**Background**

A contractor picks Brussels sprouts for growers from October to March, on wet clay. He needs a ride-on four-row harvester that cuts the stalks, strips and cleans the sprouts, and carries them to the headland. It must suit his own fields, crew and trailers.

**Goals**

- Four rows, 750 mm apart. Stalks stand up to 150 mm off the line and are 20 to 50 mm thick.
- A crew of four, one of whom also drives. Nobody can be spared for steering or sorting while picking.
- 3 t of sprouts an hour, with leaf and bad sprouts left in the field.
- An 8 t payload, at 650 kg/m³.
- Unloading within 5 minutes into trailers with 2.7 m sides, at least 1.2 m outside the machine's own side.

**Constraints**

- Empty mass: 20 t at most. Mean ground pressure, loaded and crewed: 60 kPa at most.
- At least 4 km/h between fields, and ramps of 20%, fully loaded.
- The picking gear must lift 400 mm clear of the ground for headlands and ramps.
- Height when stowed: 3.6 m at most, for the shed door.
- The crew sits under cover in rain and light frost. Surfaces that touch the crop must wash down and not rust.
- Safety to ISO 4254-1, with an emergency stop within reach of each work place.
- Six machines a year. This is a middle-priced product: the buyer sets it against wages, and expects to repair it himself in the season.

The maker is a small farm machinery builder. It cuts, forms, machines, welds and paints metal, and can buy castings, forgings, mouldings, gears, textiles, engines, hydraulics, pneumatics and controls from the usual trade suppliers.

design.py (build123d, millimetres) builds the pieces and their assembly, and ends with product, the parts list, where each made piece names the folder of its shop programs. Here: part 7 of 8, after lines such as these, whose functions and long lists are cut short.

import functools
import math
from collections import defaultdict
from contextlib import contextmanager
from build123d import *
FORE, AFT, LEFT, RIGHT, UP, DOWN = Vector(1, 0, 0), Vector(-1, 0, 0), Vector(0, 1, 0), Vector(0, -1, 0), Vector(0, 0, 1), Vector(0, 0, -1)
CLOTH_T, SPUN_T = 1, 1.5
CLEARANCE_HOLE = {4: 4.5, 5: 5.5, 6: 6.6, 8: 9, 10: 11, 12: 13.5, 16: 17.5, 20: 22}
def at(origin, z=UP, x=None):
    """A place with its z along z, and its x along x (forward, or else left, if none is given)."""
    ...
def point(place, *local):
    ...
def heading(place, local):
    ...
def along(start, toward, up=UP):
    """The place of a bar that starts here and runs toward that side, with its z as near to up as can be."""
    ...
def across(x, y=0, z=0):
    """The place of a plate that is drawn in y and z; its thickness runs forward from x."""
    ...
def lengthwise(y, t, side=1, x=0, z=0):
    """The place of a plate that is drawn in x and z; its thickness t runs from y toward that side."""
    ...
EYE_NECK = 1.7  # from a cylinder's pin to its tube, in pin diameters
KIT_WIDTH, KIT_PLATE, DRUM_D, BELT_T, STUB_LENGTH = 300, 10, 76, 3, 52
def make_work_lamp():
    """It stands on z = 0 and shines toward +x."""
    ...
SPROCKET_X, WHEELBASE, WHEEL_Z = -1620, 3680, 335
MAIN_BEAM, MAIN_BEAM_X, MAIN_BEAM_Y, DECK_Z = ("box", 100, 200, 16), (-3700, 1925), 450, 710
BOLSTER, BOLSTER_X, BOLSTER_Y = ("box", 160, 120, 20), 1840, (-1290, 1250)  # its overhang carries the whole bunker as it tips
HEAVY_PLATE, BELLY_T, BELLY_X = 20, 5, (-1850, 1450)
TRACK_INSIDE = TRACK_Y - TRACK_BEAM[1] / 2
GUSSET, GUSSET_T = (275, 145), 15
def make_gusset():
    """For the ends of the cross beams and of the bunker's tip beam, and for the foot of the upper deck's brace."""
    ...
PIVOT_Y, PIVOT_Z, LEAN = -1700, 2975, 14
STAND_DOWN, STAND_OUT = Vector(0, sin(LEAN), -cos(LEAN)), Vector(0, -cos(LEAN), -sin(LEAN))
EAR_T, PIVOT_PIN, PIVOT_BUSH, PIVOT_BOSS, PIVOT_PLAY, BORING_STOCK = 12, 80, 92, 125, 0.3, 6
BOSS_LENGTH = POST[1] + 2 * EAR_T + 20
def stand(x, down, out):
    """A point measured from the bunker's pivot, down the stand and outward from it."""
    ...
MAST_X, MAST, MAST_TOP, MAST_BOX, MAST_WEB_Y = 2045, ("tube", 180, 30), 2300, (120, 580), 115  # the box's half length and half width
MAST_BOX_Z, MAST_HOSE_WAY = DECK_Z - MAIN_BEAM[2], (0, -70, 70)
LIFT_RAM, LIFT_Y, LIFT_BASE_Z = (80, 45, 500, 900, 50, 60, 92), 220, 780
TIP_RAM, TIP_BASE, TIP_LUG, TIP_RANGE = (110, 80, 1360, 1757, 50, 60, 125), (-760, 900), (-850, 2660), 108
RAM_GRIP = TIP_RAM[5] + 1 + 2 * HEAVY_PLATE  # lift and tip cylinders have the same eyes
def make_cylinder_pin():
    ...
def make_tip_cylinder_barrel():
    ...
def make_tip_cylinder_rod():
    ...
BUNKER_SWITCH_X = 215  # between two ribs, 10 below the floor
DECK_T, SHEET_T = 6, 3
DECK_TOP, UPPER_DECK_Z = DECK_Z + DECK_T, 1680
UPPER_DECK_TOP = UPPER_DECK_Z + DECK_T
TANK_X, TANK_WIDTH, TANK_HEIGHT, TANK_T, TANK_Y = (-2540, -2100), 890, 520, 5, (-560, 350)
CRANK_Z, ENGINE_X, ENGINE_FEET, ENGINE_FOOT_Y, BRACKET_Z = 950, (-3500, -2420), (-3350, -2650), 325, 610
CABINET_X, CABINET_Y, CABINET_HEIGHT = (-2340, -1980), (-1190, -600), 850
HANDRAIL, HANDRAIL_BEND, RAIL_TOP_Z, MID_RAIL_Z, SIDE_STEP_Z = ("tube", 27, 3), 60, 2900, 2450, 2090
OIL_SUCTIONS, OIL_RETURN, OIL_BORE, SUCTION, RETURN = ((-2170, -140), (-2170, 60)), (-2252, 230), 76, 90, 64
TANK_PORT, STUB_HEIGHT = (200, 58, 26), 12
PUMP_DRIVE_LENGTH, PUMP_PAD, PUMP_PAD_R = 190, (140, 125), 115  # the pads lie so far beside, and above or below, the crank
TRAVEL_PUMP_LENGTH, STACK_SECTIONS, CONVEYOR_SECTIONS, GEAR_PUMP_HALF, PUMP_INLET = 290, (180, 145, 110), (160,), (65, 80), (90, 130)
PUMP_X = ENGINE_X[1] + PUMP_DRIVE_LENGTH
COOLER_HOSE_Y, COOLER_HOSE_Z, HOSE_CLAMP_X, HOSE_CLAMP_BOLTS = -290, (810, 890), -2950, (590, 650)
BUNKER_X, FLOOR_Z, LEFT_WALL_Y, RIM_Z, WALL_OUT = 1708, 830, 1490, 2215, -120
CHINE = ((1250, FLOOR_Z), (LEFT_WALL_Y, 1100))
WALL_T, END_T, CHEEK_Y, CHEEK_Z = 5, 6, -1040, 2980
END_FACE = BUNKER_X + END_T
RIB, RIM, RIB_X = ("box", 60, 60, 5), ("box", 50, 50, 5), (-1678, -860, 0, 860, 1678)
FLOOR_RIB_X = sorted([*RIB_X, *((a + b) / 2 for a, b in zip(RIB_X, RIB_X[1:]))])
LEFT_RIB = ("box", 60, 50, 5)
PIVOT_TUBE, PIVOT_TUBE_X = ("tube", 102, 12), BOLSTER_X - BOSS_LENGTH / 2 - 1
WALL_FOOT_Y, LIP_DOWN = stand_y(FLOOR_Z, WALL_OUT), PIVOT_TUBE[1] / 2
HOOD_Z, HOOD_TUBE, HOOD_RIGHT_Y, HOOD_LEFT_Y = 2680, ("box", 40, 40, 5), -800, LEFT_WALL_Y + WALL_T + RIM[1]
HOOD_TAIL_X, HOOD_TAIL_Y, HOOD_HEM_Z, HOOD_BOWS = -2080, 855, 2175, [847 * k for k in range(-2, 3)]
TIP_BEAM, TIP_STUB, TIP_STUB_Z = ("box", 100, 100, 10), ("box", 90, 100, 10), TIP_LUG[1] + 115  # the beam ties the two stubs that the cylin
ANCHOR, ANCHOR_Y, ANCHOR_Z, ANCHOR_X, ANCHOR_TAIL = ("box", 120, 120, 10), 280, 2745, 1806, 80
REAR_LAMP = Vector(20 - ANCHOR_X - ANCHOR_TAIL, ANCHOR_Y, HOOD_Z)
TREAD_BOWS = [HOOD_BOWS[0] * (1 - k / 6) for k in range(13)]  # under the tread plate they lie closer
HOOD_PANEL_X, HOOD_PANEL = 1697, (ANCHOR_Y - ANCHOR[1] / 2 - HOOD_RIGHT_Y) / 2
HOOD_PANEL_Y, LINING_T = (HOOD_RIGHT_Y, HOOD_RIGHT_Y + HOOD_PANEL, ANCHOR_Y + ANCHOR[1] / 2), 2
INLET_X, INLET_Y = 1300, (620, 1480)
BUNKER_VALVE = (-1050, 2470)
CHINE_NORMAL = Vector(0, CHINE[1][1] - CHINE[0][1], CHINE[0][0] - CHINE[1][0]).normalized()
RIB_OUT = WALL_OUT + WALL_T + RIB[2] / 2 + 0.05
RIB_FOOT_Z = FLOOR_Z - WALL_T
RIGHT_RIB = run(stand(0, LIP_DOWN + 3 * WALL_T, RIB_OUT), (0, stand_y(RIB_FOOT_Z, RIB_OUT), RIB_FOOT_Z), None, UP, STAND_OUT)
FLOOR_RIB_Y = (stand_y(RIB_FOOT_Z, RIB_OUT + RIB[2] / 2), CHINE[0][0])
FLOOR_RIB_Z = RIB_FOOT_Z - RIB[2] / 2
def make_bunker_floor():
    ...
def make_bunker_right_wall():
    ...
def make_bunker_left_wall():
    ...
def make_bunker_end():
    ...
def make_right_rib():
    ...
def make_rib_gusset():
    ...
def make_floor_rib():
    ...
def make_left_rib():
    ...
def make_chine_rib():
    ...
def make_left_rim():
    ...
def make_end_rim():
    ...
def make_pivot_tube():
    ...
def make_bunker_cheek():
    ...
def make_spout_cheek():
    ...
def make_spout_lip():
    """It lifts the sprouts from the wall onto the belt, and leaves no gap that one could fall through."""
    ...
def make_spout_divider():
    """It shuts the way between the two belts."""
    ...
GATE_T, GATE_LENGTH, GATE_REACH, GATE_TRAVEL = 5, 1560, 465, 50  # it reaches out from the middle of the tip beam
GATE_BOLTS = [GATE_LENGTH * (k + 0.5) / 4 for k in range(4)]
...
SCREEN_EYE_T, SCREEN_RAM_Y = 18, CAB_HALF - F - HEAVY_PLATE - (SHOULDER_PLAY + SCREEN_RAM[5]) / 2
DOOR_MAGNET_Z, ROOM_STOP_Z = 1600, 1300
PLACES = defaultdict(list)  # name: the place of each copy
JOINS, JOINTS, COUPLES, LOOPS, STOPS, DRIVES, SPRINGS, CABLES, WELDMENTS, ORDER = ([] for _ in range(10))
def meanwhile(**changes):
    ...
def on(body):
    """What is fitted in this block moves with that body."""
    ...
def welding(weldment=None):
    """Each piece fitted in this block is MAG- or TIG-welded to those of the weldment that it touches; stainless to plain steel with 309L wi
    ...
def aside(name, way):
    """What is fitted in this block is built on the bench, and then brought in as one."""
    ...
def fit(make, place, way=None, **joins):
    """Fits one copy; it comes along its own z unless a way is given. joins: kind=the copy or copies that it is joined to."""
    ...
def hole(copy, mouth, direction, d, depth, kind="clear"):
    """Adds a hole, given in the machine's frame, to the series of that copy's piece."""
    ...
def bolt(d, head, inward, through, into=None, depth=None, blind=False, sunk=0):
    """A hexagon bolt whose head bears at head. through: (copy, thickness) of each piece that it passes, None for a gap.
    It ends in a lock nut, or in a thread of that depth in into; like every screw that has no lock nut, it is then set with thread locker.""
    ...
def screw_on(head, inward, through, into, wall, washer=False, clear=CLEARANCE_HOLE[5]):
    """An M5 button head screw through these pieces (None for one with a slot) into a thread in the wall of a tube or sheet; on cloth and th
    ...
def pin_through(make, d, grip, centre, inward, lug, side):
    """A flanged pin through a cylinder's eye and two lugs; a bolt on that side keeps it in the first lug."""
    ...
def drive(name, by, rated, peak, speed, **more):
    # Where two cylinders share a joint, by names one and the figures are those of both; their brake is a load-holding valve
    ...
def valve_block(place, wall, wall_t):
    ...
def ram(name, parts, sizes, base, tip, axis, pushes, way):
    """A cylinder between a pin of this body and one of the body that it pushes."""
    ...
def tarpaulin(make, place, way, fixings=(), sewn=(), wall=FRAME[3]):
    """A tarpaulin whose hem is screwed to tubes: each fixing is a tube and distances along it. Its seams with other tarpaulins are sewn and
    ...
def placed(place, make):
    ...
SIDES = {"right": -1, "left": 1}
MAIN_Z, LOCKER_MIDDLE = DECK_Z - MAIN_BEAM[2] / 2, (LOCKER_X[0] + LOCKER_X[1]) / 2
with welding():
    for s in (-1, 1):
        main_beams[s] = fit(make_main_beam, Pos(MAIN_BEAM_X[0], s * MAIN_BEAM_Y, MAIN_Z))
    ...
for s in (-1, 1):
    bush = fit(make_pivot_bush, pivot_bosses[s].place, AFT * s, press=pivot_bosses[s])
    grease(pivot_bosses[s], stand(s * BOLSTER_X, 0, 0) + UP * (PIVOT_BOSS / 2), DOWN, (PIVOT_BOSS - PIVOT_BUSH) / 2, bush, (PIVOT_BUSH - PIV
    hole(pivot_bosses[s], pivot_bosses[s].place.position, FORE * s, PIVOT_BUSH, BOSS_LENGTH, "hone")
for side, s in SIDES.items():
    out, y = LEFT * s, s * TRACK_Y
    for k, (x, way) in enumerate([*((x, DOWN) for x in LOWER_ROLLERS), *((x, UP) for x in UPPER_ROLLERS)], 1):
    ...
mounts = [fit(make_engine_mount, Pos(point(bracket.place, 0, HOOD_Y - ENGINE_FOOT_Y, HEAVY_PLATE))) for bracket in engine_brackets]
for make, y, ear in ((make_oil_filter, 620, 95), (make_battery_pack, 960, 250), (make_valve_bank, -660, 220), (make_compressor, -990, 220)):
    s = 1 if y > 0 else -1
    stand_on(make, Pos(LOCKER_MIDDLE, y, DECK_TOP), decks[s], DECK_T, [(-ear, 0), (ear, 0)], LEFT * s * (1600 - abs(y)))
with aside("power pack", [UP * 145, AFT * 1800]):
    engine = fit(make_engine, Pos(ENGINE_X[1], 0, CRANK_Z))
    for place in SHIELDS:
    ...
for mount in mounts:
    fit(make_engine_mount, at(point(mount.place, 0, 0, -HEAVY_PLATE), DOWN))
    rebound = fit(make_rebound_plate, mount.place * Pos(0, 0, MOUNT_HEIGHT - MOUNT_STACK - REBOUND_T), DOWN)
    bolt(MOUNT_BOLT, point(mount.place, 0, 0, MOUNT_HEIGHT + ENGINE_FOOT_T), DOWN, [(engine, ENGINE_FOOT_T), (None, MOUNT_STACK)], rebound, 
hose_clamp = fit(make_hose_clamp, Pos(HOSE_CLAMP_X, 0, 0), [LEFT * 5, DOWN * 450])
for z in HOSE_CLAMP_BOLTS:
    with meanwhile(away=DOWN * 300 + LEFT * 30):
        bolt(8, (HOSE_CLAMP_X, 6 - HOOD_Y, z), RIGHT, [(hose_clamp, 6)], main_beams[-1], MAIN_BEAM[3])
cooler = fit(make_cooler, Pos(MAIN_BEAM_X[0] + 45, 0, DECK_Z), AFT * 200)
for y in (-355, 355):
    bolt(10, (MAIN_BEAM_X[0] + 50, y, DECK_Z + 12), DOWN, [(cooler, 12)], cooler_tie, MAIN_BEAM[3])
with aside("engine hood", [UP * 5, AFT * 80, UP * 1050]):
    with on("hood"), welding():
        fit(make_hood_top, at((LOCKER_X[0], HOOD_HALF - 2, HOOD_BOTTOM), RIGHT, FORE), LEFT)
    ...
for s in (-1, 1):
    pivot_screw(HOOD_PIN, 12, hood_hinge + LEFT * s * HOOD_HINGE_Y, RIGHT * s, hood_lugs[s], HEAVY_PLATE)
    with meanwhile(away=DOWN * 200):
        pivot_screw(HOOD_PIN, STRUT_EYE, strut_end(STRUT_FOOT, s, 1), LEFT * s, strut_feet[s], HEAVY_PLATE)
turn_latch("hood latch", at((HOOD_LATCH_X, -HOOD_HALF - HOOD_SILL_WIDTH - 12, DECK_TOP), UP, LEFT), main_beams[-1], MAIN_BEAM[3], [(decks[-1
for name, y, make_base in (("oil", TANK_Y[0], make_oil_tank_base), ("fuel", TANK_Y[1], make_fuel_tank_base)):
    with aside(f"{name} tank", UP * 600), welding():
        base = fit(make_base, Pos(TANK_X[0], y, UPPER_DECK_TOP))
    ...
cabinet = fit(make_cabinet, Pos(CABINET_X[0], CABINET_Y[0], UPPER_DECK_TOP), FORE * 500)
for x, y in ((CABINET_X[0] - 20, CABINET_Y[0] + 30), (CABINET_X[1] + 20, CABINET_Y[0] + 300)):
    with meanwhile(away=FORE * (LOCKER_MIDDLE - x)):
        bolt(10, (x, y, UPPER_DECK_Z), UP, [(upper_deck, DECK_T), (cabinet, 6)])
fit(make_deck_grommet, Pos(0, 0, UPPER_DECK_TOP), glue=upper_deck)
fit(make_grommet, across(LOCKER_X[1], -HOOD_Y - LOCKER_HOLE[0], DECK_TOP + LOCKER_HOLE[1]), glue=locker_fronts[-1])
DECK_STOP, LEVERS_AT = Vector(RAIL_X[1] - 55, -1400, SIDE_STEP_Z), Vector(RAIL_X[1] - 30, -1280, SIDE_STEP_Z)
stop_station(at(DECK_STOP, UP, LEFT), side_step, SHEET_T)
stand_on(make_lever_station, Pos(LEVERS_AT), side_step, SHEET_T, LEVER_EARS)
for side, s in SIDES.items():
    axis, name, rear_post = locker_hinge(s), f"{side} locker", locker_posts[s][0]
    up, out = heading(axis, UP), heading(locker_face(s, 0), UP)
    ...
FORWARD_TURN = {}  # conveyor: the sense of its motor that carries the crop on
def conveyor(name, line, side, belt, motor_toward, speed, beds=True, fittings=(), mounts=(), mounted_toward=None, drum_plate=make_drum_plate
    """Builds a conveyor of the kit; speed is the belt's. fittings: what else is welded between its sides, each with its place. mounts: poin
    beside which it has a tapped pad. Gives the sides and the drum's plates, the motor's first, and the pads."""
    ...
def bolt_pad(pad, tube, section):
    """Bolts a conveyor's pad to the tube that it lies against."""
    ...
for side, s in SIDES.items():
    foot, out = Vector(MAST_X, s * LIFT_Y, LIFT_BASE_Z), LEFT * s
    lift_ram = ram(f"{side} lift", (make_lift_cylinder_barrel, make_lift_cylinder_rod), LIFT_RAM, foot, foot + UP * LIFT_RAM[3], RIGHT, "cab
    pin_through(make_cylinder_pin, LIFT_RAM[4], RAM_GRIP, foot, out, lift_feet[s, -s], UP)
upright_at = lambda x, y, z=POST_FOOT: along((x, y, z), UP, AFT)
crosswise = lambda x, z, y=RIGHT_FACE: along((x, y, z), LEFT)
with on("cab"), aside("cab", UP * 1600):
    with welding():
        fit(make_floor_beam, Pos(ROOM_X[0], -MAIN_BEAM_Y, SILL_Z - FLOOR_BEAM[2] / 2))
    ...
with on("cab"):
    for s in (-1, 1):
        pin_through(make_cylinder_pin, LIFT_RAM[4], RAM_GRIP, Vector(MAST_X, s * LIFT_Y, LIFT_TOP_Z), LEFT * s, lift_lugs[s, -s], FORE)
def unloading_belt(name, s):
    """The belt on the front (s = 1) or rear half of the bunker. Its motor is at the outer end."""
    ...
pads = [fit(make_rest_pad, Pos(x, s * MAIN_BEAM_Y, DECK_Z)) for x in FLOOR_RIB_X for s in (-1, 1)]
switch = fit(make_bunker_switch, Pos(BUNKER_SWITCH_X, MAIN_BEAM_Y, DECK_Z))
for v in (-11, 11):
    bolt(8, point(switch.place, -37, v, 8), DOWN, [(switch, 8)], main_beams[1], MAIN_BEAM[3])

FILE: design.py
for name, s in (("front", 1), ("rear", -1)):
    foot, tip = Vector(s * BOLSTER_X, *TIP_BASE), Vector(s * BOLSTER_X, *TIP_LUG)
    tip_ram = ram(f"{name} tip", (make_tip_cylinder_barrel, make_tip_cylinder_rod), TIP_RAM, foot, tip, AFT, "tip", UP)
    pin_through(make_cylinder_pin, TIP_RAM[4], RAM_GRIP, foot, FORE * s, tip_feet[s, -s], UP)
with on("tip"), aside("bunker", [Vector(0, 40, 20), UP * 2500]):
    with welding():
        fit(make_bunker_floor, Pos(0, 0, RIB_FOOT_Z))
        fit(make_bunker_right_wall, across(-BUNKER_X), UP)
        fit(make_bunker_left_wall, across(-BUNKER_X), LEFT)
        for x in FLOOR_RIB_X:
            fit(make_floor_rib, crosswise(x, FLOOR_RIB_Z, FLOOR_RIB_Y[0]), DOWN)
        for x in RIB_X:
            fit(make_right_rib, Pos(x, 0, 0) * RIGHT_RIB[0], FORE)
            if x in RIB_X[1:-1]:
                fit(make_rib_gusset, at(stand(x, LIP_DOWN + WALL_T, RIB_OUT + RIB[2] / 2), STAND_OUT, STAND_DOWN))
            fit(make_left_rib, along((x, LEFT_WALL_Y + WALL_T + LEFT_RIB[2] / 2, CHINE[1][1]), UP, LEFT))
            slope = Vector(0, CHINE[1][0] - CHINE[0][0], CHINE[1][1] - CHINE[0][1]).normalized()
            fit(make_chine_rib, along(Vector(x, *CHINE[0]) + CHINE_NORMAL * (WALL_T + LEFT_RIB[2] / 2) + slope * 2, slope, CHINE_NORMAL))
        left_rim = fit(make_left_rim, Pos(-BUNKER_X, HOOD_LEFT_Y - RIM[1] / 2, RIM_Z - RIM[2] / 2), LEFT)
        ends, end_rims, cheeks, hood_posts, tip_lugs, anchor_lugs = {}, {}, {}, {}, {}, {}
        for s in (-1, 1):
            ends[s] = fit(make_bunker_end, across(s * (BUNKER_X + END_T / 2) - END_T / 2), FORE * s)
            end_rims[s] = fit(make_end_rim, crosswise(s * (BUNKER_X - RIM[1] / 2), RIM_Z - RIM[2] / 2, HOOD_RIGHT_Y))
        pivot_tube = fit(make_pivot_tube, Pos(stand(-PIVOT_TUBE_X, 0, 0)), -STAND_DOWN)
        for s in (-1, 1):
            cheeks[s] = [fit(make, across(s * (x + HEAVY_PLATE / 2) - HEAVY_PLATE / 2, PIVOT_Y, PIVOT_Z), way) for make, x, way in
                         ((make_bunker_cheek, END_FACE, FORE * s), (make_spout_cheek, SPOUT_X, UP))]
            fit(make_spout_lip, across(SPOUT_X + HEAVY_PLATE if s > 0 else -BUNKER_X), UP * 600)
            fit(make_tip_stub, along((s * (END_FACE + HEAVY_PLATE), TIP_LUG[0], TIP_STUB_Z), FORE * s), FORE * s)
            for side in (-1, 1):
                tip_lugs[s, side] = fit(make_tip_lug, across(s * BOLSTER_X + side * (TIP_RAM[5] + 1 + HEAVY_PLATE) / 2 - HEAVY_PLATE / 2, *TIP_LUG) * Rot(0, 0, 180), DOWN)
            x = s * (END_FACE - HOOD_TUBE[1] / 2)
            fit(make_anchor_post, upright_at(x, ANCHOR_Y, RIM_Z), UP)
        fit(make_spout_divider, Pos(0, 0, HOOD_Z), LEFT)
        tip_beam = fit(make_tip_beam, Pos(-BUNKER_X, TIP_LUG[0], HOOD_Z - TIP_BEAM[2] / 2), UP * 200)
        for s in (-1, 1):
            for y in (-27, 27):
                fit(make_gusset, at((s * END_FACE, TIP_LUG[0] + y - s * GUSSET_T / 2, HOOD_Z), LEFT * s, AFT * s), UP)
        anchor_beam = fit(make_anchor_beam, Pos(-ANCHOR_X - ANCHOR_TAIL, ANCHOR_Y, HOOD_Z - ANCHOR[2] / 2))
        for s, e in ((-1, -1), (-1, 1), (1, -1), (1, 1)):
            x = s * UNLOAD_X + e * FOLD_OUT
            fit(make_anchor_lug, across(x + s * (ANCHOR_FORK + FOLD_LUG_T) / 2 - FOLD_LUG_T / 2, ANCHOR_Y, ANCHOR_Z), UP)
            anchor_lugs[s, e] = fit(make_tapped_anchor_lug, across(x - s * (ANCHOR_FORK + HEAVY_PLATE) / 2 - HEAVY_PLATE / 2, ANCHOR_Y, ANCHOR_Z), UP)
        HOOD_RAIL_Z = HOOD_Z - HOOD_TUBE[2] / 2
        for x in HOOD_BOWS:
            hood_posts[x] = fit(make_hood_post, upright_at(x, HOOD_LEFT_Y - HOOD_TUBE[1] / 2, RIM_Z), UP)
        hood_left = fit(make_hood_left_rail, Pos(HOOD_TAIL_X, HOOD_LEFT_Y - HOOD_TUBE[1] / 2, HOOD_RAIL_Z))
        left_bows = [fit(make_hood_left_bow, crosswise(x, HOOD_RAIL_Z, ANCHOR_Y + ANCHOR[1] / 2)) for x in HOOD_BOWS]
        right_bows = [fit(make_hood_right_bow, crosswise(x, HOOD_RAIL_Z, HOOD_RIGHT_Y)) for x in TREAD_BOWS]
        for y in HOOD_PANEL_Y:
            fit(make_hood_lining, Pos(0, y, HOOD_Z - HOOD_TUBE[2] - LINING_T), FORE * 3500)
        for s, y in ((s, y) for s in (-1, 1) for y in HOOD_PANEL_Y):
            fit(make_hood_panel, across(s * HOOD_PANEL_X - SHEET_T * (s < 0), y), FORE * s)
        tail_bow = fit(make_short_rail, crosswise(HOOD_TAIL_X + F / 2, HOOD_Z - F / 2, HOOD_TAIL_Y))
        beside = heading(conveyor_place(SPREADER), UP)
        reach = beside * (SIDE_OUTSIDE + PAD_T + HOOD_TUBE[1] / 2)
        mounts = [on_conveyor(SPREADER, PAD_Y, FORE, x - reach.X) for x in HOOD_BOWS[1:-1]]
        lined = lambda p: p.Y < HOOD_PANEL_Y[-1] + HOOD_PANEL
        hangers = [fit(make_hood_post, along((p.X, p.Y, HOOD_Z - HOOD_TUBE[2] - LINING_T * lined(p)), DOWN, UP.cross(beside)), [DOWN * 130, Vector(200, 1250 - p.Y), UP * 1000])
                   for p in (m + reach for m in mounts)]
        mounts = [m + DOWN * LINING_T * lined(m + reach) for m in mounts]
        fit(make_inlet_cheek, lengthwise(INLET_Y[0], 2, 1, INLET_X, HOOD_Z), UP)
        fit(make_inlet_roof, at((INLET_X, INLET_Y[1] - 2, HOOD_Z), RIGHT, FORE), UP)
        fit(make_inlet_cheek, lengthwise(INLET_Y[1], 2, -1, INLET_X, HOOD_Z), UP)
    for s in (-1, 1):
        gate = fit(make_spout_gate, across(s * UNLOAD_X - GATE_LENGTH / 2, TIP_LUG[0], HOOD_Z - TIP_BEAM[2] - GATE_T), [DOWN * 2, RIGHT * 135, UP * 700])
        with meanwhile(away=LEFT * 2600 + DOWN * 200):
            for x in GATE_BOLTS:
                bolt(12, point(gate.place, 0, 0, x), UP, [(None, GATE_T)], tip_beam, TIP_BEAM[3])
    with aside("spreader", [-beside * 5, DOWN * 90, -beside * 35, heading(conveyor_place(SPREADER), AFT) * 3900]):
        fittings = [*((make_plough, at((x + 4, DRUM_D / 2 + BELT_T + 3, 0), LEFT, FORE), LEFT) for x in PLOUGHS), (make_elevator_apron, along((15 - SIDE_TAIL, 20, 0), LEFT, AFT), LEFT)]
        _, _, pads = conveyor("spreader", SPREADER, make_spreader_side, make_spreader_belt, RIGHT, 800, fittings=fittings, mounts=mounts, mounted_toward=beside)
    for hanger, pad in zip(hangers, pads):
        bolt_pad(pad, hanger, HOOD_TUBE)
    hood_cover = functools.partial(tarpaulin, wall=HOOD_TUBE[3])
    top_cover = hood_cover(make_hood_top_cover, Pos(0, 0, HOOD_Z), UP * 400, [*((bow, 150) for bow in left_bows), (hood_left, 600, 1900, 2500, 3300)])
    hood_side = hood_cover(make_hood_side_cover, lengthwise(HOOD_LEFT_Y, CLOTH_T), LEFT, [(left_rim, *range(108, 2 * BUNKER_X, 400))], [top_cover])
    end_covers = {s: hood_cover(make_hood_end_cover, across(s * END_FACE - CLOTH_T * (s < 0)), FORE * s, [(left_bows[k], 400), (right_bows[k], 300)]) for s, k in ((1, -1), (-1, 0))}
    hood_cover(make_hood_corner_cover, across(END_FACE), FORE, [(left_bows[-1], HOOD_TAIL_Y + 100 - ANCHOR_Y - ANCHOR[1] / 2), (hood_posts[HOOD_BOWS[-1]], 40)], [hood_side, end_covers[1]])
    for s, y in ((s, y) for s in (-1, 1) for y in (-700, 0, 700)):
        hem = Vector(s * BUNKER_X, y, RIM_Z - RIM[2] / 2 + 5)
        hole(end_rims[s], hem, AFT * s, 8, RIM[3])  # room for the screw's tip
        screw_on(hem + FORE * s * (END_T + CLOTH_T), AFT * s, [(end_covers[s], CLOTH_T)], ends[s], END_T, washer=True)
    hood_cover(make_hood_tail_gusset, lengthwise(HOOD_TAIL_Y, CLOTH_T, -1), AFT * 400, sewn=[top_cover])
    hood_cover(make_hood_corner_cover, across(HOOD_TAIL_X - CLOTH_T), AFT, [(tail_bow, 100)], [hood_side])
    tread = fit(make_hood_tread_plate, Pos(0, 0, HOOD_Z + CLOTH_T))
    for y, every in ((HOOD_RIGHT_Y + 40, 3), (HOOD_TREAD_Y - 40, 1)):
        for x, bow in zip(TREAD_BOWS[::every], right_bows[::every]):
            screw_on((x, y, HOOD_Z + CLOTH_T + SHEET_T), DOWN, [(tread, SHEET_T), (top_cover, CLOTH_T)], bow, HOOD_TUBE[3])
    for x in (1010, -900):
        lamp = fit(make_work_lamp, at((x, HOOD_LEFT_Y - HOOD_TUBE[1] / 2, HOOD_Z + CLOTH_T), UP, FORE))
        screw_on(point(lamp.place, -16, 0, 4), DOWN, [(lamp, 4), (top_cover, CLOTH_T)], hood_left, HOOD_TUBE[3])
    for name, s in (("front", 1), ("rear", -1)):
        for cheek, e in zip(cheeks[s], (s, -s)):
            face = point(cheek.place, 0, 0, HEAVY_PLATE * (e > 0)).X
            flap = fit(make_spout_flap, across(face - 2 * (e < 0), CHEEK_Y, CHEEK_Z), FORE * e * 10)
            for y in (-50, -190, -330):
                screw_on((face + 2 * e, CHEEK_Y + y, CHEEK_Z - 25), FORE * -e, [(flap, 2)], cheek, HEAVY_PLATE, washer=True)
        valve_block(at((s * END_FACE, *BUNKER_VALVE), FORE * s), ends[s], END_T)
        unloading_belt(name, s)
    lamp = fit(make_work_lamp, at(REAR_LAMP, UP, AFT))
    screw_on(point(lamp.place, -16, 0, 4), DOWN, [(lamp, 4)], anchor_beam, ANCHOR[3])
for name, s in (("front", 1), ("rear", -1)):
    out = FORE * s
    with on("tip"):
        pin = fit(make_pivot_pin, at(stand(s * (BOLSTER_X + BOSS_LENGTH / 2 + 0.5), 0, 0), out, STAND_OUT), out * 300)
        hole(pivot_tube, stand(s * PIVOT_TUBE_X, 0, 0), -out, PIVOT_PIN, 155, "blind ream")
        head = stand(s * (BUNKER_X - 55), 0, PIVOT_TUBE[1] / 2)
        hole(pivot_tube, head, -STAND_OUT, CLEARANCE_HOLE[12], PIVOT_TUBE[2] + 2)
        bolt(12, head, -STAND_OUT, [(None, (PIVOT_TUBE[1] - PIVOT_PIN) / 2)], pin, 30, blind=True)
        pin_through(make_cylinder_pin, TIP_RAM[4], RAM_GRIP, Vector(s * BOLSTER_X, *TIP_LUG), -out, tip_lugs[s, s], DOWN)
drive("tip", tip_ram, 280000, 330000, 2.7, brake=True)  # over the first 45 degrees, where the full bunker asks most


# ------------------------------------------------------------------------ Hoses and looms
# Supply rails, and what each one feeds:
#   Travel oil, 2 x 165 l/min at 420 bar, from the two piston pumps: a hose pair to each track motor; charge pressure lifts its brake.
#   Working oil from four gear pumps, each with its own hose. Motors that run together are piped in series, each with a bypass valve that trims its
#     speed and a case drain; each string gets the flow that its motors swallow, and their pressures at rated torque add up as given.
#     75 cm3, 157 l/min, divided into 39 for each unit's block: saw 57, then head and both leaf rollers side by side 76 = 133 bar.
#       For the moment in which its knives fly open, the head borrows the leaf rollers' oil.
#     42 cm3, 88 l/min, divided into 22 for each unit's block: chopper 191 + pull roller 45 = 236 bar.
#     18 cm3, 38 l/min, to the cab's rear bank: fan 134 + sorter web 90 = 224 bar; with these stopped, the front bunker block.
#     45 cm3, 94 l/min, to the deck's bank. The lift cylinders come first, by a priority valve, so the cab is trimmed while picking. Then three strings
#       of 31 l/min at 180 bar: compressor and spreader, and, carried over to the cab's front bank, cross conveyor and feed elevator, sieve web and
#       main elevator. With these stopped: tip and screen cylinders and the rear bunker block. Each bunker block feeds its belt motor and fold cylinders.
#     Reliefs: 280 bar at the pumps, 210 in the deck's bank (lift and tip cylinders). Across each orbital motor 130 bar, or 300 Nm where its pin bears 535;
#       across each gear motor 210. Fold cylinders 75 bar on the piston and 150 on the rod side; screen cylinders 80.
#     Power: saws, heads and choppers cut for half the time, so the pumps ask (75 x 105 + 42 x 141 + 18 x 224 + 45 x 180) / 62.8 = 413 Nm, or 106 kW at
#       90% efficiency. Creeping tracks (9), charge pumps (3), cooling fan (5) and alternator (3) bring it to 126 of the engine's 129 kW, with every
#       conveyor at its rated torque. If all four rows cut at once, it is 650 Nm for that moment, of the engine's 750.
#     The pumps draw 283 and 94 l/min through two hoses of 76 bore (1 m/s at most); it returns through cooler and filter in 50 bore (3.2 m/s), along
#     the engine's cold side. The case drains join in one hose that goes straight to the tank.
#   24 V, 100 A, from alternator and batteries: starter and earth (70 mm2), and through a 60 A fuse the cabinet (16 mm2). The PLC there drives the
#     pump controls and the deck's solenoids (2 A each) and reads engine, filter, bunker switch, lever station and the deck's stop station. A 40 A loom with CAN feeds the cab's
#     junction box: solenoids, console, camera, ejectors, heater, lamps, steering sensor, stop cord, the room's door switch and stop station,
#     and each unit's stalk eye, seat switch and stop station.
#     A stop drops the safety relay, which opens the dump valves and centres the pumps; the brakes then close by their springs.
#   Air, 8 bar, from the compressor: the ejector bar.
# A hose pair in its sleeve, with its case drain and the lead of the valve that it feeds, is drawn as one hose
BUNDLE, HOSE, THIN_HOSE, LOOM, LEAD = 40, 26, 16, 14, 7


def cable(d, body, *way, finish="black rubber", sag=0):
    """A hose or loom through these corners, which it takes in an arc; a body's name among them clips the following ones to that body."""
    corners = []
    for item in way:
        body = item if isinstance(item, str) else body
        corners += [] if isinstance(item, str) else [(body, Vector(item))]
    through, last = [], len(corners) - 2
    for k, ((first, a), (second, b)) in enumerate(zip(corners, corners[1:])):
        length, toward = (b - a).length, (b - a).normalized()
        arc = min(sag or 4 * d + 20, length / 2 if 0 < k < last else 0.9 * length)
        stations = [(first, a + toward * (arc * (k > 0))), (second, b - toward * (arc * (k < last)))]
        through += [[name, tuple(p), tuple(toward)] for name, p in stations[(stations[0][1] - stations[1][1]).length < d:]]
    CABLES.append({"d": d, "finish": finish, "through": through})


def grommet(cover, spot, d):
    """The opening where a cable of that diameter passes a tarpaulin."""
    normal = heading(cover.place, UP)
    hole(cover, Vector(spot) - normal * (Vector(spot) - cover.place.position).dot(normal), normal, d + 20, CLOTH_T)


# Engine deck and chassis  #
TRAY_Z, UNDER_TIE, SHAFT_X = 585, 440, -2005  # hoses lie on the belly plate, dip under the masts' box, and rise through the upper deck's slot
LIFT_PORT_Z = LIFT_BASE_Z + EYE_NECK * LIFT_RAM[4] + LIFT_RAM[0] / 2
DECK_PORT_Z, CAB_PORT_Z, EJECTOR_PORT = DECK_TOP + 100, FLOOR_TOP + 100, point(ejectors.place, 20, 10, 70)
TRAVEL_PUMP_Z, GEAR_PUMP_Z, GEAR_PORT_Y, BESIDE_PUMPS = CRANK_Z - PUMP_PAD[1], CRANK_Z + PUMP_PAD[1], PUMP_PAD[0] + GEAR_PUMP_HALF[0], -272
for s in (-1, 1):
    x, y = PUMP_X + 120, s * (PUMP_PAD[0] + 40)
    cable(BUNDLE, "chassis", (x, y, TRAVEL_PUMP_Z - 100), (x, y, WHEEL_Z), (SPROCKET_X, y, WHEEL_Z), (SPROCKET_X, s * (TRACK_INSIDE - 290), WHEEL_Z))
tank_port = lambda tank: [(x, TANK_Y[tank] + TANK_PORT[0], UPPER_DECK_TOP + DECK_T + TANK_PORT[1]) for x in (TANK_X[1] + STUB_HEIGHT, SHAFT_X + 5)]
UNDER_TANK, GEAR_PUMP_X = UPPER_DECK_TOP - STUB_HEIGHT, [PUMP_X + sum(STACK_SECTIONS[:k + 1]) - 55 for k in range(len(STACK_SECTIONS))]
for (x, y), s in zip(OIL_SUCTIONS, (-1, 1)):
    inlet = Vector(PUMP_X + PUMP_INLET[0], s * PUMP_PAD[0], GEAR_PUMP_Z + PUMP_INLET[1])
    cable(SUCTION, "chassis", (x, y, UNDER_TANK), (x, y, UNDER_TANK - 120), inlet + UP * 120, inlet)
cable(14, "chassis", *tank_port(1), (SHAFT_X, 550, 1520), (-2400, 60, 1350), (ENGINE_X[1] - 140, 60, 1350))
cable(30, "chassis", (PUMP_X + 100, -GEAR_PORT_Y, GEAR_PUMP_Z), (PUMP_X + 100, -380, GEAR_PUMP_Z), (-2250, -660, GEAR_PUMP_Z), (-2250, -660, DECK_PORT_Z))
COOLER_FACE, OVER_BELL = MAIN_BEAM_X[0] + 105, (-2490, 1260)
cable(HOSE, "chassis", (-2420, -660, DECK_PORT_Z), (-2420, -660, 975), (-2560, -340, 975), (COOLER_FACE, -335, 975))
cable(RETURN, "chassis", (COOLER_FACE, COOLER_HOSE_Y, COOLER_HOSE_Z[1]), (-2440, COOLER_HOSE_Y, COOLER_HOSE_Z[1]), (-2440, COOLER_HOSE_Y, OVER_BELL[1] + 20), (-2440, 250, OVER_BELL[1]),
      (OVER_BELL[0], 620, OVER_BELL[1]), (OVER_BELL[0], 620, 800), (LOCKER_MIDDLE - 75, 620, 800))
cable(RETURN, "chassis", (LOCKER_MIDDLE, 620, DECK_TOP + 380), (LOCKER_MIDDLE, 620, 1270), (*OIL_RETURN, 1500), (*OIL_RETURN, UNDER_TANK))
for y, z, engine_y in ((-320, 1380, -125), (300, 930, 170)):
    cable(BUNDLE, "chassis", (COOLER_FACE, y, z), (-3300, y, z), (-3300, engine_y, z))  # water
cable(THIN_HOSE, "chassis", (-2330, -660, DECK_PORT_Z), (-2330, -660, 1066), (-2330, -900, 1066))
cable(THIN_HOSE, "chassis", (-2130, -660, DECK_PORT_Z), (-2130, -660, 1050), (-2010, -870, 1040), (-BOLSTER_X, -900, 1040), "rear tip barrel", (-BOLSTER_X, -843, 1037))

cable(30, "chassis", (-2080, -660, DECK_PORT_Z), (-2080, -660, 1000), (-2030, -905, 1085), (-1800, -905, 1085), stand(-BOLSTER_X, 1650, -130), stand(-BOLSTER_X, 520, -130), stand(-1945, 380, -130),
      (-1945, -1660, 2800), (-1945, -1690, 3080), (-1900, -1520, 3190), "tip", (-1850, -1300, 3060), (-1790, -1230, 2750), (-1740, -1230, 2470), (-1737, BUNKER_VALVE[0] - 60, 2470), sag=200)
to_tray = lambda x, y: [(x, -660, DECK_PORT_Z), (x, -660, 930), (x, y, 930), (x, y, TRAY_Z + 60), (BELLY_X[0], y, TRAY_Z), (1640, y, TRAY_Z), (1820, y, UNDER_TIE)]
up_the_box = lambda k, z: [(MAST_X + 18 * k, MAST_HOSE_WAY[1], UNDER_TIE), (MAST_X + 18 * k, MAST_HOSE_WAY[1], z)]
for s, x, y in ((-1, -2180, -340), (1, -2380, -310)):
    cable(THIN_HOSE, "chassis", *to_tray(x, y), *up_the_box((s + 1) / 2, LIFT_PORT_Z), (MAST_X + 105, s * (LIFT_Y - 80), LIFT_PORT_Z), (MAST_X + 105, s * LIFT_Y, LIFT_PORT_Z), (MAST_X + 60, s * LIFT_Y, LIFT_PORT_Z))
cable(THIN_HOSE, "chassis", *to_tray(-2215, -370), *up_the_box(-1, 795), (1937, -120, 795), (1937, -700, 795), (1980, -930, 1030), (BOLSTER_X, -930, 1030), "front tip barrel", (BOLSTER_X, -843, 1037))
to_cab = lambda y: [(BELLY_X[0], y, TRAY_Z), (1640, y, TRAY_Z), (1820, y, UNDER_TIE), (2150, y, UNDER_TIE), (2450, y, 230), "cab", (HOSE_WAY_X, y, 330), (HOSE_WAY_X, y, 950)]  # the loop is slack for the lift
DIVIDER_TOP = SILL_Z + DECK_T + 110
onward = ([(HOSE_WAY_X, 160, 1050), (DIVIDER_X[0], -90, 1050), (DIVIDER_X[0], -90, DIVIDER_TOP)], [(HOSE_WAY_X, 197, 1120), (DIVIDER_X[1], -90, 1120), (DIVIDER_X[1], -90, DIVIDER_TOP)],
          [(HOSE_WAY_X, 231, 1190), (2660, -560, 1150), (CAB_VALVES[0], -770, 1050), (CAB_VALVES[0], -770, CAB_PORT_Z)])
for k, (x, y, d, end) in enumerate(zip(GEAR_PUMP_X, (160, 197, 231), (BUNDLE, 30, HOSE), onward)):
    drop = -2130 + 75 * k
    cable(d, "chassis", (x, GEAR_PORT_Y, GEAR_PUMP_Z), (x, 340, GEAR_PUMP_Z), (drop, 340, 860), (drop, 340, TRAY_Z), *to_cab(y), *end)
cable(RETURN, "chassis", (COOLER_FACE, COOLER_HOSE_Y, COOLER_HOSE_Z[0]), (-2650, COOLER_HOSE_Y, COOLER_HOSE_Z[0]), (-2420, -200, 610), (-2180, 5, TRAY_Z), *to_cab(5), (HOSE_WAY_X, 5, 1290), (DIVIDER_X[2], -95, 1290), (DIVIDER_X[2], -95, DIVIDER_TOP))
cable(HOSE, "chassis", *tank_port(0), (SHAFT_X, -360, 1400), (-2070, BESIDE_PUMPS, 1200), (-2070, BESIDE_PUMPS, TRAY_Z), *to_cab(-118), (HOSE_WAY_X, -118, 1010), (DIVIDER_X[2], -145, 1010), (DIVIDER_X[2], -145, DIVIDER_TOP))
cable(HOSE, "chassis", (-2105, -620, DECK_PORT_Z), (-2105, -620, 990), (-2020, BESIDE_PUMPS, 990), (-2020, BESIDE_PUMPS, TRAY_Z), *to_cab(-152)[:-1], (HOSE_WAY_X, -152, 1070), (HOSE_WAY_X + 25, -540, 1070),
      (CAB_VALVES[1] - 35, -795, 1110), (CAB_VALVES[1] - 35, -795, CAB_PORT_Z))
cable(10, "chassis", (-2452, -990, 876), (-2510, -990, 876), (-2510, -370, 760), (-2510, -330, 540), (-2300, 55, 540), *to_cab(55), (HOSE_WAY_X, 55, 1180), (2720, 300, 1680), (3120, 950, 1680), (EJECTOR_PORT.X, 960, 1680), EJECTOR_PORT + Vector(0, 110, 70), EJECTOR_PORT + Vector(0, 60, -40), EJECTOR_PORT,
      finish="blue plastic")
from_cabinet = lambda k: [(SHAFT_X - 20 + 10 * k, CABINET_Y[1], 1760 + 25 * k), (SHAFT_X - 20 + 10 * k, -520 + 25 * k, 1760 + 25 * k), (SHAFT_X - 20 + 10 * k, -520 + 25 * k, 1500 - 30 * k)]
cable(LOOM, "chassis", *from_cabinet(0), (-2150, 800, 1400), (-2200, 960, 1200), (-2200, 960, DECK_TOP + 220))
cable(LOOM, "chassis", (-2082, 1090, DECK_TOP + 242), (-2082, 1090, 1150), (-2400, 275, 1170), (-2480, 260, 1100), (-2480, 168, 1100))  # earth, to the engine
cable(LEAD, "chassis", (-2072, 1090, DECK_TOP + 232), (-1990, 1090, DECK_TOP + 232), (-1990, 985, DECK_TOP + 60), (-1995, 975, DECK_TOP + 6))  # earth, to the chassis
cable(LOOM, "chassis", (-2082, 830, DECK_TOP + 242), (-2082, 830, 1130), (-2400, 310, 1130), (-2620, 290, 1050), (-2620, 260, 940), finish="red plastic")
cable(LOOM, "chassis", *from_cabinet(1), (-2400, -80, 1330), (ENGINE_X[1] - 140, -80, 1330))
for s in (-1, 1):
    cable(LEAD, "chassis", *from_cabinet(2), (-1950, -210, TRAVEL_PUMP_Z + 120), (-1950, s * PUMP_PAD[0], TRAVEL_PUMP_Z + 120), (PUMP_X + 220, s * PUMP_PAD[0], TRAVEL_PUMP_Z + 120))
cable(LOOM, "chassis", *from_cabinet(3), (-2290, -660, 1150), (-2290, -660, DECK_PORT_Z))
cable(LEAD, "chassis", *from_cabinet(4), (-1945, BESIDE_PUMPS, 1100), (-1945, BESIDE_PUMPS, TRAY_Z + 45), (100, 340, TRAY_Z + 45), (100, 340, 735), (BUNKER_SWITCH_X, 340, 735), (BUNKER_SWITCH_X, MAIN_BEAM_Y - 20, 735))
cable(LEAD, "chassis", (DECK_STOP.X, CABINET_Y[0], SIDE_STEP_Z + 60), DECK_STOP + Vector(0, 90, 25), DECK_STOP + Vector(0, 34, 25))
cable(LEAD, "chassis", (LEVERS_AT.X, CABINET_Y[0], SIDE_STEP_Z + 100), LEVERS_AT + Vector(0, 20, 100))
cable(20, "chassis", *from_cabinet(5), (-1975, BESIDE_PUMPS, 1100), (-1975, BESIDE_PUMPS, TRAY_Z), *to_cab(-184), (JUNCTION_AT[0] + 80, -620, 1120), (JUNCTION_AT[0] + 80, -620, FLOOR_TOP + 200))

# Cab
from_bank = lambda bank, k, z: [(CAB_VALVES[bank], -820 - 45 * k, CAB_PORT_Z), (CAB_VALVES[bank], -820 - 45 * k, z)]
from_box = lambda k, z: [(JUNCTION_AT[0] - 110 + 22 * k, JUNCTION_AT[1], FLOOR_TOP + 200), (JUNCTION_AT[0] - 110 + 22 * k, JUNCTION_AT[1], z)]
for x in CAB_VALVES:
    cable(LOOM, "cab", (JUNCTION_AT[0] + 130, -660, 900), (x - 100, -680, 930), (x - 30, -760, 930), (x - 30, -760, CAB_PORT_Z))
cable(BUNDLE, "cab", *from_bank(1, 0, 1050), (DIVIDER_X[2] + 10, -560, 1020), (DIVIDER_X[2], -440, 845), (DIVIDER_X[2], DIVIDER_Y - 140, 845))
cable(BUNDLE, "cab", *from_bank(0, 6.5, 1050), *from_bank(1, 6.5, 1050)[::-1])
for n, row in enumerate(ROWS, 1):
    unit = Vector(UNIT_X, row + UNIT_OFFSET, BEARER_TOP + KIT_PLATE + UNIT_BELOW)
    here = lambda *points: [unit + p for p in points]
    x, y, top, bottom, z = UNIT_VALVE[0], KIT_OUTSIDE + VALVE_BLOCK_T / 2, UNIT_VALVE[1] + 50, UNIT_VALVE[1] - 50, 1640 + 45 * n
    for k, (start, d) in enumerate(zip(DIVIDER_X, (HOSE, 20, 34))):
        lane, drop, port = -365 + 45 * n, x - 95 - 28 * k, bottom + 82 - 30 * k
        cable(d, "cab", (start, lane, DIVIDER_TOP), (start, lane, z + 190 - 40 * k), (UNIT_X + drop + 70, lane + 150, z), (UNIT_X + drop + 70, unit.Y + y, z), *here((drop, y, 230), (drop, y, port), (x - 60, y, port)))
    cable(THIN_HOSE, "cab", *here((x - 10, y, top), (x - 10, y, CHOPPER_TOP + 85), (x - 10, 38, CHOPPER_TOP + 85)))
    cable(THIN_HOSE, "cab", *here((x + 40, y, top), (x + 40, y, 400), (75, 0, 430), (75, 0, HEAD_MOTOR_Z + 48)))
    cable(THIN_HOSE, "cab", *here((x + 60, y, 15), (-300, 210, 15), (-200, 210, 90), (PULL_X, 210, 90), (PULL_X, 210, PULL_Z + 50)))
    cable(THIN_HOSE, "cab", *here((x + 60, y, 90), (-200, 230, 240), (LEAF_X, 230, 240), (LEAF_X, 230, LEAF_Z + 48)))
    cable(THIN_HOSE, "cab", *here((LEAF_X, 230, LEAF_Z - 48), (LEAF_X, 230, 48 - LEAF_Z)))
    cable(LEAD, "cab", *here((x + 25, y, top), (x + 25, y, 180), (UNIT_ENDS[1] + 35, y, 180), (UNIT_ENDS[1] + 35, y, 145), (UNIT_ENDS[1] + 25, 34, 145)))
    cable(LEAD, "cab", *here((x + 15, y - 10, top), (x + 15, y - 10, 130), (0, y - 10, 130), (80, y - 10, 0), (STALK_EYE_X - 14, y - 10, 0)))
    under = lambda k: [unit + (x + 25 * k, y, bottom), (UNIT_X + x + 25 * k, unit.Y + y, 560 + 20 * k), (4300, row + 200 + 20 * k, 560 + 20 * k)]
    cable(THIN_HOSE, "cab", *under(0), (4400, row + 180, 320), (4600, row + 180, 300), f"float {n}", (4900, row + 35, 235), (CUTTER_X + SAW_AT[0], row + 35, 235), (CUTTER_X + SAW_AT[0], row + SAW_AT[1] + 38, 235))
    cable(LEAD, "cab", *under(1), (4560, row - 50, 560), (4570, row - 50, 440), (4700, row - 50, 440), (4700, row - 50, SEAT_BEAM_Z + SEAT_BEAM[2]))
    if n == STEERING_ROW:
        cable(LEAD, "cab", *under(-1), (4330, row + SENSOR_Y, SEAT_BEAM_Z - 12), (CUTTER_X - 20, row + SENSOR_Y, SEAT_BEAM_Z - 12))
cable(THIN_HOSE, "cab", (CAB_VALVES[1], -775, CAB_PORT_Z), (CAB_VALVES[1], -775, 980), (3400, -700, 980), (3450, -700, 620), (4490, -900, 620), (4490, -1090, 620), (4490, -1090, CROSS_CONVEYOR[1].Z - 41))
cable(THIN_HOSE, "cab", *from_bank(1, 4, 1720), (3300, -1030, 1720), (FEED_ELEVATOR[1].X, -950, 1720), (FEED_ELEVATOR[1].X, -950, FEED_ELEVATOR[1].Z + 48))
cable(THIN_HOSE, "cab", *from_bank(1, 1, 1300), (3140, SIEVE_WEB[1].Y, 1400), (3140, SIEVE_WEB[1].Y, SIEVE_WEB[1].Z - 44))
cable(THIN_HOSE, "cab", *from_bank(0, 1, 1740), (2770, 800, 1740), (3140, SORTER_WEB[1].Y, 1630), (3140, SORTER_WEB[1].Y, SORTER_WEB[1].Z + 44))
cable(HOSE, "cab", *from_bank(1, 2, 2080), (2300, 800, 2300), (2300, 800, 2900), (2080, 880, 3150), (1890, 950, 3150), (1890, 950, MAIN_ELEVATOR[1].Z + 44), sag=250)
grommet(room_top, (2300, 800, ROOM_TOP), HOSE)
FAN_PORT = point(valve.place, FAN_VALVE[0] / 2, 0, 20)
cable(HOSE, "cab", *from_bank(0, 5, 1930), (3300, -1045, 1930), (3870, -760, 1930), (3870, -760, 2260), (3990, -750, 2400), FAN_PORT + LEFT * 100, FAN_PORT)
grommet(roof_cover, roof(roof_down(3870), -760), HOSE)
for side, s in SIDES.items():
    y = CAB_Y + s * SCREEN_RAM_Y
    cable(10, "cab", *from_bank(1, 6 + (s > 0), 1880), (CAB_VALVES[1], -700 + 15 * s, 1880), (3400, -700 + 15 * s, 1880), (4950, -700 + 15 * s, 1780), (4950, y - s * 60, 1780), (5143, y, 1780), f"{side} screen barrel", (5143, y, SCREEN_RAM_BASE[1] + 33))
to_nose = lambda k: [*from_box(k, 1900 + 16 * k), (4800, -560 + 16 * k, 1850)]
cable(LOOM, "cab", *to_nose(0), (4800, 1660, 1800), (4850, 1660, 960), (4920, 1660, 960))
cable(LEAD, "cab", *to_nose(1), (4800, 1680, 1800), (CORD_X, 1680, 1760), (CORD_X, 1680, WINDOW_Z[1] + F / 2 + 22))
cable(4, "cab", (CORD_X, LEFT_FACE - F - 140, WINDOW_Z[1] + F / 2), (CORD_X, RIGHT_FACE + F, WINDOW_Z[1] + F / 2), finish="red plastic")
cable(LEAD, "cab", *from_box(2, 1935), (3600, -590, 1960), roof(ROOF_BOWS[1] - 150, -380, -F - 25), roof(ROOF_BOWS[1] - 28, -380, -F - 25))
for y in (-1120, 0, 1120):
    down = ROOF_LENGTH - 150
    cable(LEAD, "cab", *to_nose(3), roof(down, CAB_Y + y, -110), roof(down, CAB_Y + y, 30), roof(ROOF_LENGTH - 56, CAB_Y + y, 30))
    grommet(roof_cover, roof(down, CAB_Y + y), 0)
cable(LEAD, "cab", *from_box(6, 1100), (2740, -1300, 1100), (2760, -1340, DOOR_MAGNET_Z), (2760, RIGHT_FACE + 20, DOOR_MAGNET_Z))
cable(LEAD, "cab", *from_box(7, 1080), (DOOR_POST_X, -1300, 1080), (DOOR_POST_X, RIGHT_FACE + F + 25, 1150), (DOOR_POST_X, RIGHT_FACE + F + 25, ROOM_STOP_Z - 34))
cable(LOOM, "cab", *from_box(4, CAMERA_AT.Z + 230), CAMERA_AT + Vector(-600, 60, 280), CAMERA_AT + Vector(0, 60, 280))
cable(LEAD, "cab", CAMERA_AT + Vector(250, 345, 140), CAMERA_AT + Vector(250, 560, 140), EJECTOR_PORT + Vector(160, 80, -40), EJECTOR_PORT + FORE * 160)
cable(LEAD, "cab", *from_box(5, 2200), (3120, 900, 2450), (3120, BAY_Y + CLOTH_T, 2450))
grommet(left_cover, (3120, ROOM_LEFT, 2450), 0)
grommet(bay_cover, (3120, BAY_Y, 2450), 0)

# Bunker: the bundle from the cab hangs in a full loop beside the front pivot.
cable(45, "cab", *from_bank(0, 4, 2100), (2400, -1080, 2560), (2020, -1080, 2560), (1960, -1150, 2730), (1960, -1330, 2850), (1960, -1540, 2810), (1960, -1640, 2660), (1950, -1520, 2490),
      "tip", (1935, -1340, 2560), (1900, -1270, 2760), (1770, -1250, 2760), (1760, -1240, 2470), (1740, BUNKER_VALVE[0] - 60, 2470), sag=200)
grommet(rear_cover, (ROOM_X[0], -1080, 2560), 45)
for name, s in (("front", 1), ("rear", -1)):
    from_block = lambda k: [(s * 1737, BUNKER_VALVE[0] + 60, 2440 + 25 * k), (s * 1740, -520, 2440 + 25 * k)]
    x, outer, inner = s * 1815, s * (UNLOAD_X + FOLD_OUT), s * (UNLOAD_X - FOLD_OUT)
    cable(HOSE, "tip", *from_block(0), (x, -260, 2600), f"{name} outer fold barrel", (x, -280, 3010), (x, -600, 3110), (x, -950, 3200), (x, -1220, 3380), f"{name} fold", (x, -1380, 3700), (x, -1450, 3960), (x, -1440, 4290),
          (x, -1562, 4380), sag=400)
    port = Vector(ANCHOR_Y, ANCHOR_Z) + Vector(-0.898, 0.44) * (EYE_NECK * FOLD_RAM[4] + FOLD_RAM[0] / 2) + Vector(0.44, 0.898) * (FOLD_RAM[6] / 2 + 14)
    cable(THIN_HOSE, "tip", *from_block(1), (x, -200, 2700), (x, -50, 2800), (x, 120, 2700), (s * 1830, 200, 2860), f"{name} outer fold barrel", (outer, port.X + 25, port.Y + 50), (outer, port.X, port.Y))
    cable(THIN_HOSE, "tip", *from_block(2), (s * 1745, -420, 2720), (s * 1600, 120, 2700), (inner + s * 250, 120, 2700), (inner + s * 90, 220, 2880), f"{name} inner fold barrel", (inner, port.X + 25, port.Y + 50), (inner, port.X, port.Y))
SPREADER_PORT, END_WAY = point(conveyor_place(SPREADER), span(SPREADER), -44, -KIT_OUTSIDE - 100), (BUNKER_VALVE[0] + 30, 2290)
cable(THIN_HOSE, "tip", (-1737, END_WAY[0], 2420), (-1785, *END_WAY), (-1550, *END_WAY), SPREADER_PORT + DOWN * 136, SPREADER_PORT)
hole(ends[-1], Vector(-END_FACE, *END_WAY), FORE, THIN_HOSE + 14, END_T)
for x in (1010, -900):
    cable(LEAD, "tip", (-1737, BUNKER_VALVE[0] + 60, 2512), (-1730, 500, 2540), (-1730, 600, 2700), (-1600, 1470, 2690), (x - 100, 1470, 2690), (x - 60, HOOD_LEFT_Y - 20, 2705), (x + 12, HOOD_LEFT_Y - 20, 2705))
cable(LEAD, "tip", (-1737, BUNKER_VALVE[0] + 60, 2505), (-1745, 400, 2520), REAR_LAMP + Vector(50, 110, 25), REAR_LAMP + Vector(30, 0, 25), REAR_LAMP + Vector(-12, 0, 25))

PAYLOAD, CREEP = 8000, 90
PICKING = {**{f"{side} track": CREEP for side in SIDES}, "fan": -1440,
           **{name: 720 * sense for name, sense in FORWARD_TURN.items()},
           **{f"unit {n} {part}": 720 for n in range(1, len(ROWS) + 1) for part in ("rotor", "lower leaf", "pull", "chopper")},
           **{f"unit {n} upper leaf": -720 for n in range(1, len(ROWS) + 1)},
           **{f"saw {n}": 1440 for n in range(1, len(ROWS) + 1)}, **{f"cutter {n}": 10 * (-1) ** n for n in range(1, len(ROWS) + 1)}}
floats = lambda angle: {f"float {n}": angle for n in range(1, len(ROWS) + 1)}


def copies(name):
    return [placed(place, make) for place, make in PLACES[name]]


if __name__ == "__main__":
    assembly = Compound(children=[
        *copies("Main beam"),  # Main beam
        *copies("Mast cross web"),  # Mast cross web
        *copies("Mast plate"),  # Mast plate
        *copies("Mast"),  # Mast
        *copies("Mast cap"),  # Mast cap
        *copies("Mast side web"),  # Mast side web
        *copies("Cross beam"),  # Cross beam
        *copies("Cross beam cap"),  # Cross beam cap
        *copies("Belly plate"),  # Belly plate
        *copies("Track beam"),  # Track beam
        *copies("Drive plate"),  # Drive plate
        *copies("Drive rib"),  # Drive rib
        *copies("Drive flange"),  # Drive flange
        *copies("Gusset"),  # Gusset
        *copies("Idler plate"),  # Idler plate
        *copies("Idler slide"),  # Idler slide
        *copies("Bolster"),  # Bolster
        *copies("Stand post"),  # Stand post
        *copies("Stand ear"),  # Stand ear
        *copies("Pivot boss"),  # Pivot boss
        *copies("Stand rail"),  # Stand rail
        *copies("Stand brace"),  # Stand brace
        *copies("Cylinder foot lug"),  # Cylinder foot lug
        *copies("Main tie"),  # Main tie
        *copies("Engine bracket"),  # Engine bracket
        *copies("Deck outrigger"),  # Deck outrigger
        *copies("Deck side edge"),  # Deck side edge
        *copies("Deck plate"),  # Deck plate
        *copies("Deck slant edge"),  # Deck slant edge
        *copies("Deck step"),  # Deck step
        *copies("Locker end"),  # Locker end
        *copies("Locker post"),  # Locker post
        *copies("Door hinge pin"),  # Door hinge pin
        *copies("Door stop"),  # Door stop
        *copies("Tapped lug"),  # Tapped lug
        *copies("Skirt rail"),  # Skirt rail
        *copies("Upper deck"),  # Upper deck
        *copies("Ladder stile"),  # Ladder stile
        *copies("Ladder rung"),  # Ladder rung
        *copies("Outer handrail"),  # Outer handrail
        *copies("Rear handrail"),  # Rear handrail
        *copies("Side knee rail"),  # Side knee rail
        *copies("Rear knee rail"),  # Rear knee rail
        *copies("Side step"),  # Side step
        *copies("Ladder hoop"),  # Ladder hoop
        *copies("Hoop rung"),  # Hoop rung
        *copies("Hoop step"),  # Hoop step
        *copies("Pivot bush"),  # Pivot bush
        *copies("Grease nipple"),  # Grease nipple
        *copies("Track roller axle"),  # Track roller axle
        *copies("Track roller shell"),  # Track roller shell
        *copies("Bolt M16x45"),  # Bolt M16x45
        *copies("Tensioner case"),  # Tensioner case
        *copies("Tensioner ram"),  # Tensioner ram
        *copies("Idler yoke"),  # Idler yoke
        *copies("Idler wheel"),  # Idler wheel
        *copies("Spring pin 8x60"),  # Spring pin 8x60
        *copies("Final drive case"),  # Final drive case
        *copies("Final drive hub"),  # Final drive hub
        *copies("Sprocket"),  # Sprocket
        *copies("Bolt M16x60"),  # Bolt M16x60
        *copies("Track chain"),  # Track chain
        *copies("Skirt"),  # Skirt
        *copies("Skirt wear strip"),  # Skirt wear strip
        *copies("Clamp strap"),  # Clamp strap
        *copies("Screw M5x16"),  # Screw M5x16
        *copies("Engine mount"),  # Engine mount
        *copies("Oil filter"),  # Oil filter
        *copies("Bolt M10x25"),  # Bolt M10x25
        *copies("Lock nut M10"),  # Lock nut M10
        *copies("Battery pack"),  # Battery pack
        *copies("Valve bank"),  # Valve bank
        *copies("Compressor"),  # Compressor
        *copies("Engine"),  # Engine
        *copies("Exhaust shield"),  # Exhaust shield
        *copies("Pump drive"),  # Pump drive
        *copies("Travel pump"),  # Travel pump
        *copies("Conveyor pump"),  # Conveyor pump
        *copies("Pump stack"),  # Pump stack
        *copies("Rebound plate"),  # Rebound plate
        *copies("Hose clamp"),  # Hose clamp
        *copies("Cooler"),  # Cooler
        *copies("Latch base"),  # Latch base
        *copies("Latch lever"),  # Latch lever
        *copies("Screw M5x10"),  # Screw M5x10
        *copies("Hood top"),  # Hood top
        *copies("Hood side"),  # Hood side
        *copies("Hood sill"),  # Hood sill
        *copies("Hood hinge eye"),  # Hood hinge eye
        *copies("Gas spring tube"),  # Gas spring tube
        *copies("Gas spring rod"),  # Gas spring rod
        *copies("Shoulder screw 10x12"),  # Shoulder screw 10x12
        *copies("Oil tank base"),  # Oil tank base
        *copies("Tank shell"),  # Tank shell
        *copies("Tank baffle"),  # Tank baffle
        *copies("Oil gauge"),  # Oil gauge
        *copies("Hose stub 90"),  # Hose stub 90
        *copies("Tank front"),  # Tank front
        *copies("Hose stub 26"),  # Hose stub 26
        *copies("Tank end"),  # Tank end
        *copies("Filler cap"),  # Filler cap
        *copies("Tank handle"),  # Tank handle
        *copies("Fuel tank base"),  # Fuel tank base
        *copies("Cabinet"),  # Cabinet
        *copies("Deck grommet"),  # Deck grommet
        *copies("Grommet"),  # Grommet
        *copies("Stop station"),  # Stop station
        *copies("Lever station"),  # Lever station
        *copies("Locker door"),  # Locker door
        *copies("Door hinge leaf"),  # Door hinge leaf
        *copies("Door hinge socket"),  # Door hinge socket
        *copies("Lift cylinder barrel"),  # Lift cylinder barrel
        *copies("Lift cylinder rod"),  # Lift cylinder rod
        *copies("Cylinder pin"),  # Cylinder pin
        *copies("Bolt M8x16"),  # Bolt M8x16
        *copies("Floor beam"),  # Floor beam
        *copies("Cross sill"),  # Cross sill
        *copies("Bearer"),  # Bearer
        *copies("Middle floor"),  # Middle floor
        *copies("Upright"),  # Upright
        *copies("Carriage tie"),  # Carriage tie
        *copies("Keel"),  # Keel
        *copies("Guide lug"),  # Guide lug
        *copies("Guide sleeve"),  # Guide sleeve
        *copies("Lift beam"),  # Lift beam
        *copies("Lift lug"),  # Lift lug
        *copies("Seat beam"),  # Seat beam
        *copies("Seat arm"),  # Seat arm
        *copies("Cutter post"),  # Cutter post
        *copies("Cutter peg"),  # Cutter peg
        *copies("Room rail"),  # Room rail
        *copies("Right floor"),  # Right floor
        *copies("Left floor"),  # Left floor
        *copies("Corner sill"),  # Corner sill
        *copies("Corner skirt"),  # Corner skirt
        *copies("Sorter chute"),  # Sorter chute
        *copies("Room post"),  # Room post
        *copies("Inner post"),  # Inner post
        *copies("Room rear header"),  # Room rear header
        *copies("Room front header"),  # Room front header
        *copies("Bay header"),  # Bay header
        *copies("Short rail"),  # Short rail
        *copies("Conveyor pad"),  # Conveyor pad
        *copies("Cab corner post"),  # Cab corner post
        *copies("Cab sill"),  # Cab sill
        *copies("Waist rail"),  # Waist rail
        *copies("Cant rail"),  # Cant rail
        *copies("Nose post"),  # Nose post
        *copies("Roof rail"),  # Roof rail
        *copies("Mullion"),  # Mullion
        *copies("Seat beam hanger"),  # Seat beam hanger
        *copies("Right pan"),  # Right pan
        *copies("Screen ram bracket"),  # Screen ram bracket
        *copies("Left pan"),  # Left pan
        *copies("Roof bow"),  # Roof bow
        *copies("Roof header"),  # Roof header
        *copies("Purlin"),  # Purlin
        *copies("Screen hinge lug"),  # Screen hinge lug
        *copies("Suction pipe"),  # Suction pipe
        *copies("Suction cone"),  # Suction cone
        *copies("Lower step"),  # Lower step
        *copies("Upper step"),  # Upper step
        *copies("Elevator spacer"),  # Elevator spacer
        *copies("Guide bush"),  # Guide bush
        *copies("Spring pin 8x16"),  # Spring pin 8x16
        *copies("Sorter side"),  # Sorter side
        *copies("Web spacer"),  # Web spacer
        *copies("Drive drum"),  # Drive drum
        *copies("Drive drum stub"),  # Drive drum stub
        *copies("Drive drum lagging"),  # Drive drum lagging
        *copies("Drum plate"),  # Drum plate
        *copies("Elevator head cheek"),  # Elevator head cheek
        *copies("Flange bearing housing"),  # Flange bearing housing
        *copies("Flange bearing ring"),  # Flange bearing ring
        *copies("Set screw M6x6"),  # Set screw M6x6
        *copies("Orbital motor case"),  # Orbital motor case
        *copies("Orbital motor shaft"),  # Orbital motor shaft
        *copies("Tail roller axle"),  # Tail roller axle
        *copies("Tail roller shell"),  # Tail roller shell
        *copies("Belt cam"),  # Belt cam
        *copies("Bolt M12x25"),  # Bolt M12x25
        *copies("Sorter web"),  # Sorter web
        *copies("Ejector bar"),  # Ejector bar
        *copies("Sorter camera"),  # Sorter camera
        *copies("Sieve side"),  # Sieve side
        *copies("Sieve web"),  # Sieve web
        *copies("Feed elevator side"),  # Feed elevator side
        *copies("Conveyor bed"),  # Conveyor bed
        *copies("Elevator boot"),  # Elevator boot
        *copies("Elevator hood"),  # Elevator hood
        *copies("Feed elevator belt"),  # Feed elevator belt
        *copies("Cross conveyor side"),  # Cross conveyor side
        *copies("Cross conveyor belt"),  # Cross conveyor belt
        *copies("Unit foot"),  # Unit foot
        *copies("Unit side"),  # Unit side
        *copies("Head plate"),  # Head plate
        *copies("Chopper top"),  # Chopper top
        *copies("Chopper bottom"),  # Chopper bottom
        *copies("Anvil post"),  # Anvil post
        *copies("Entry plate"),  # Entry plate
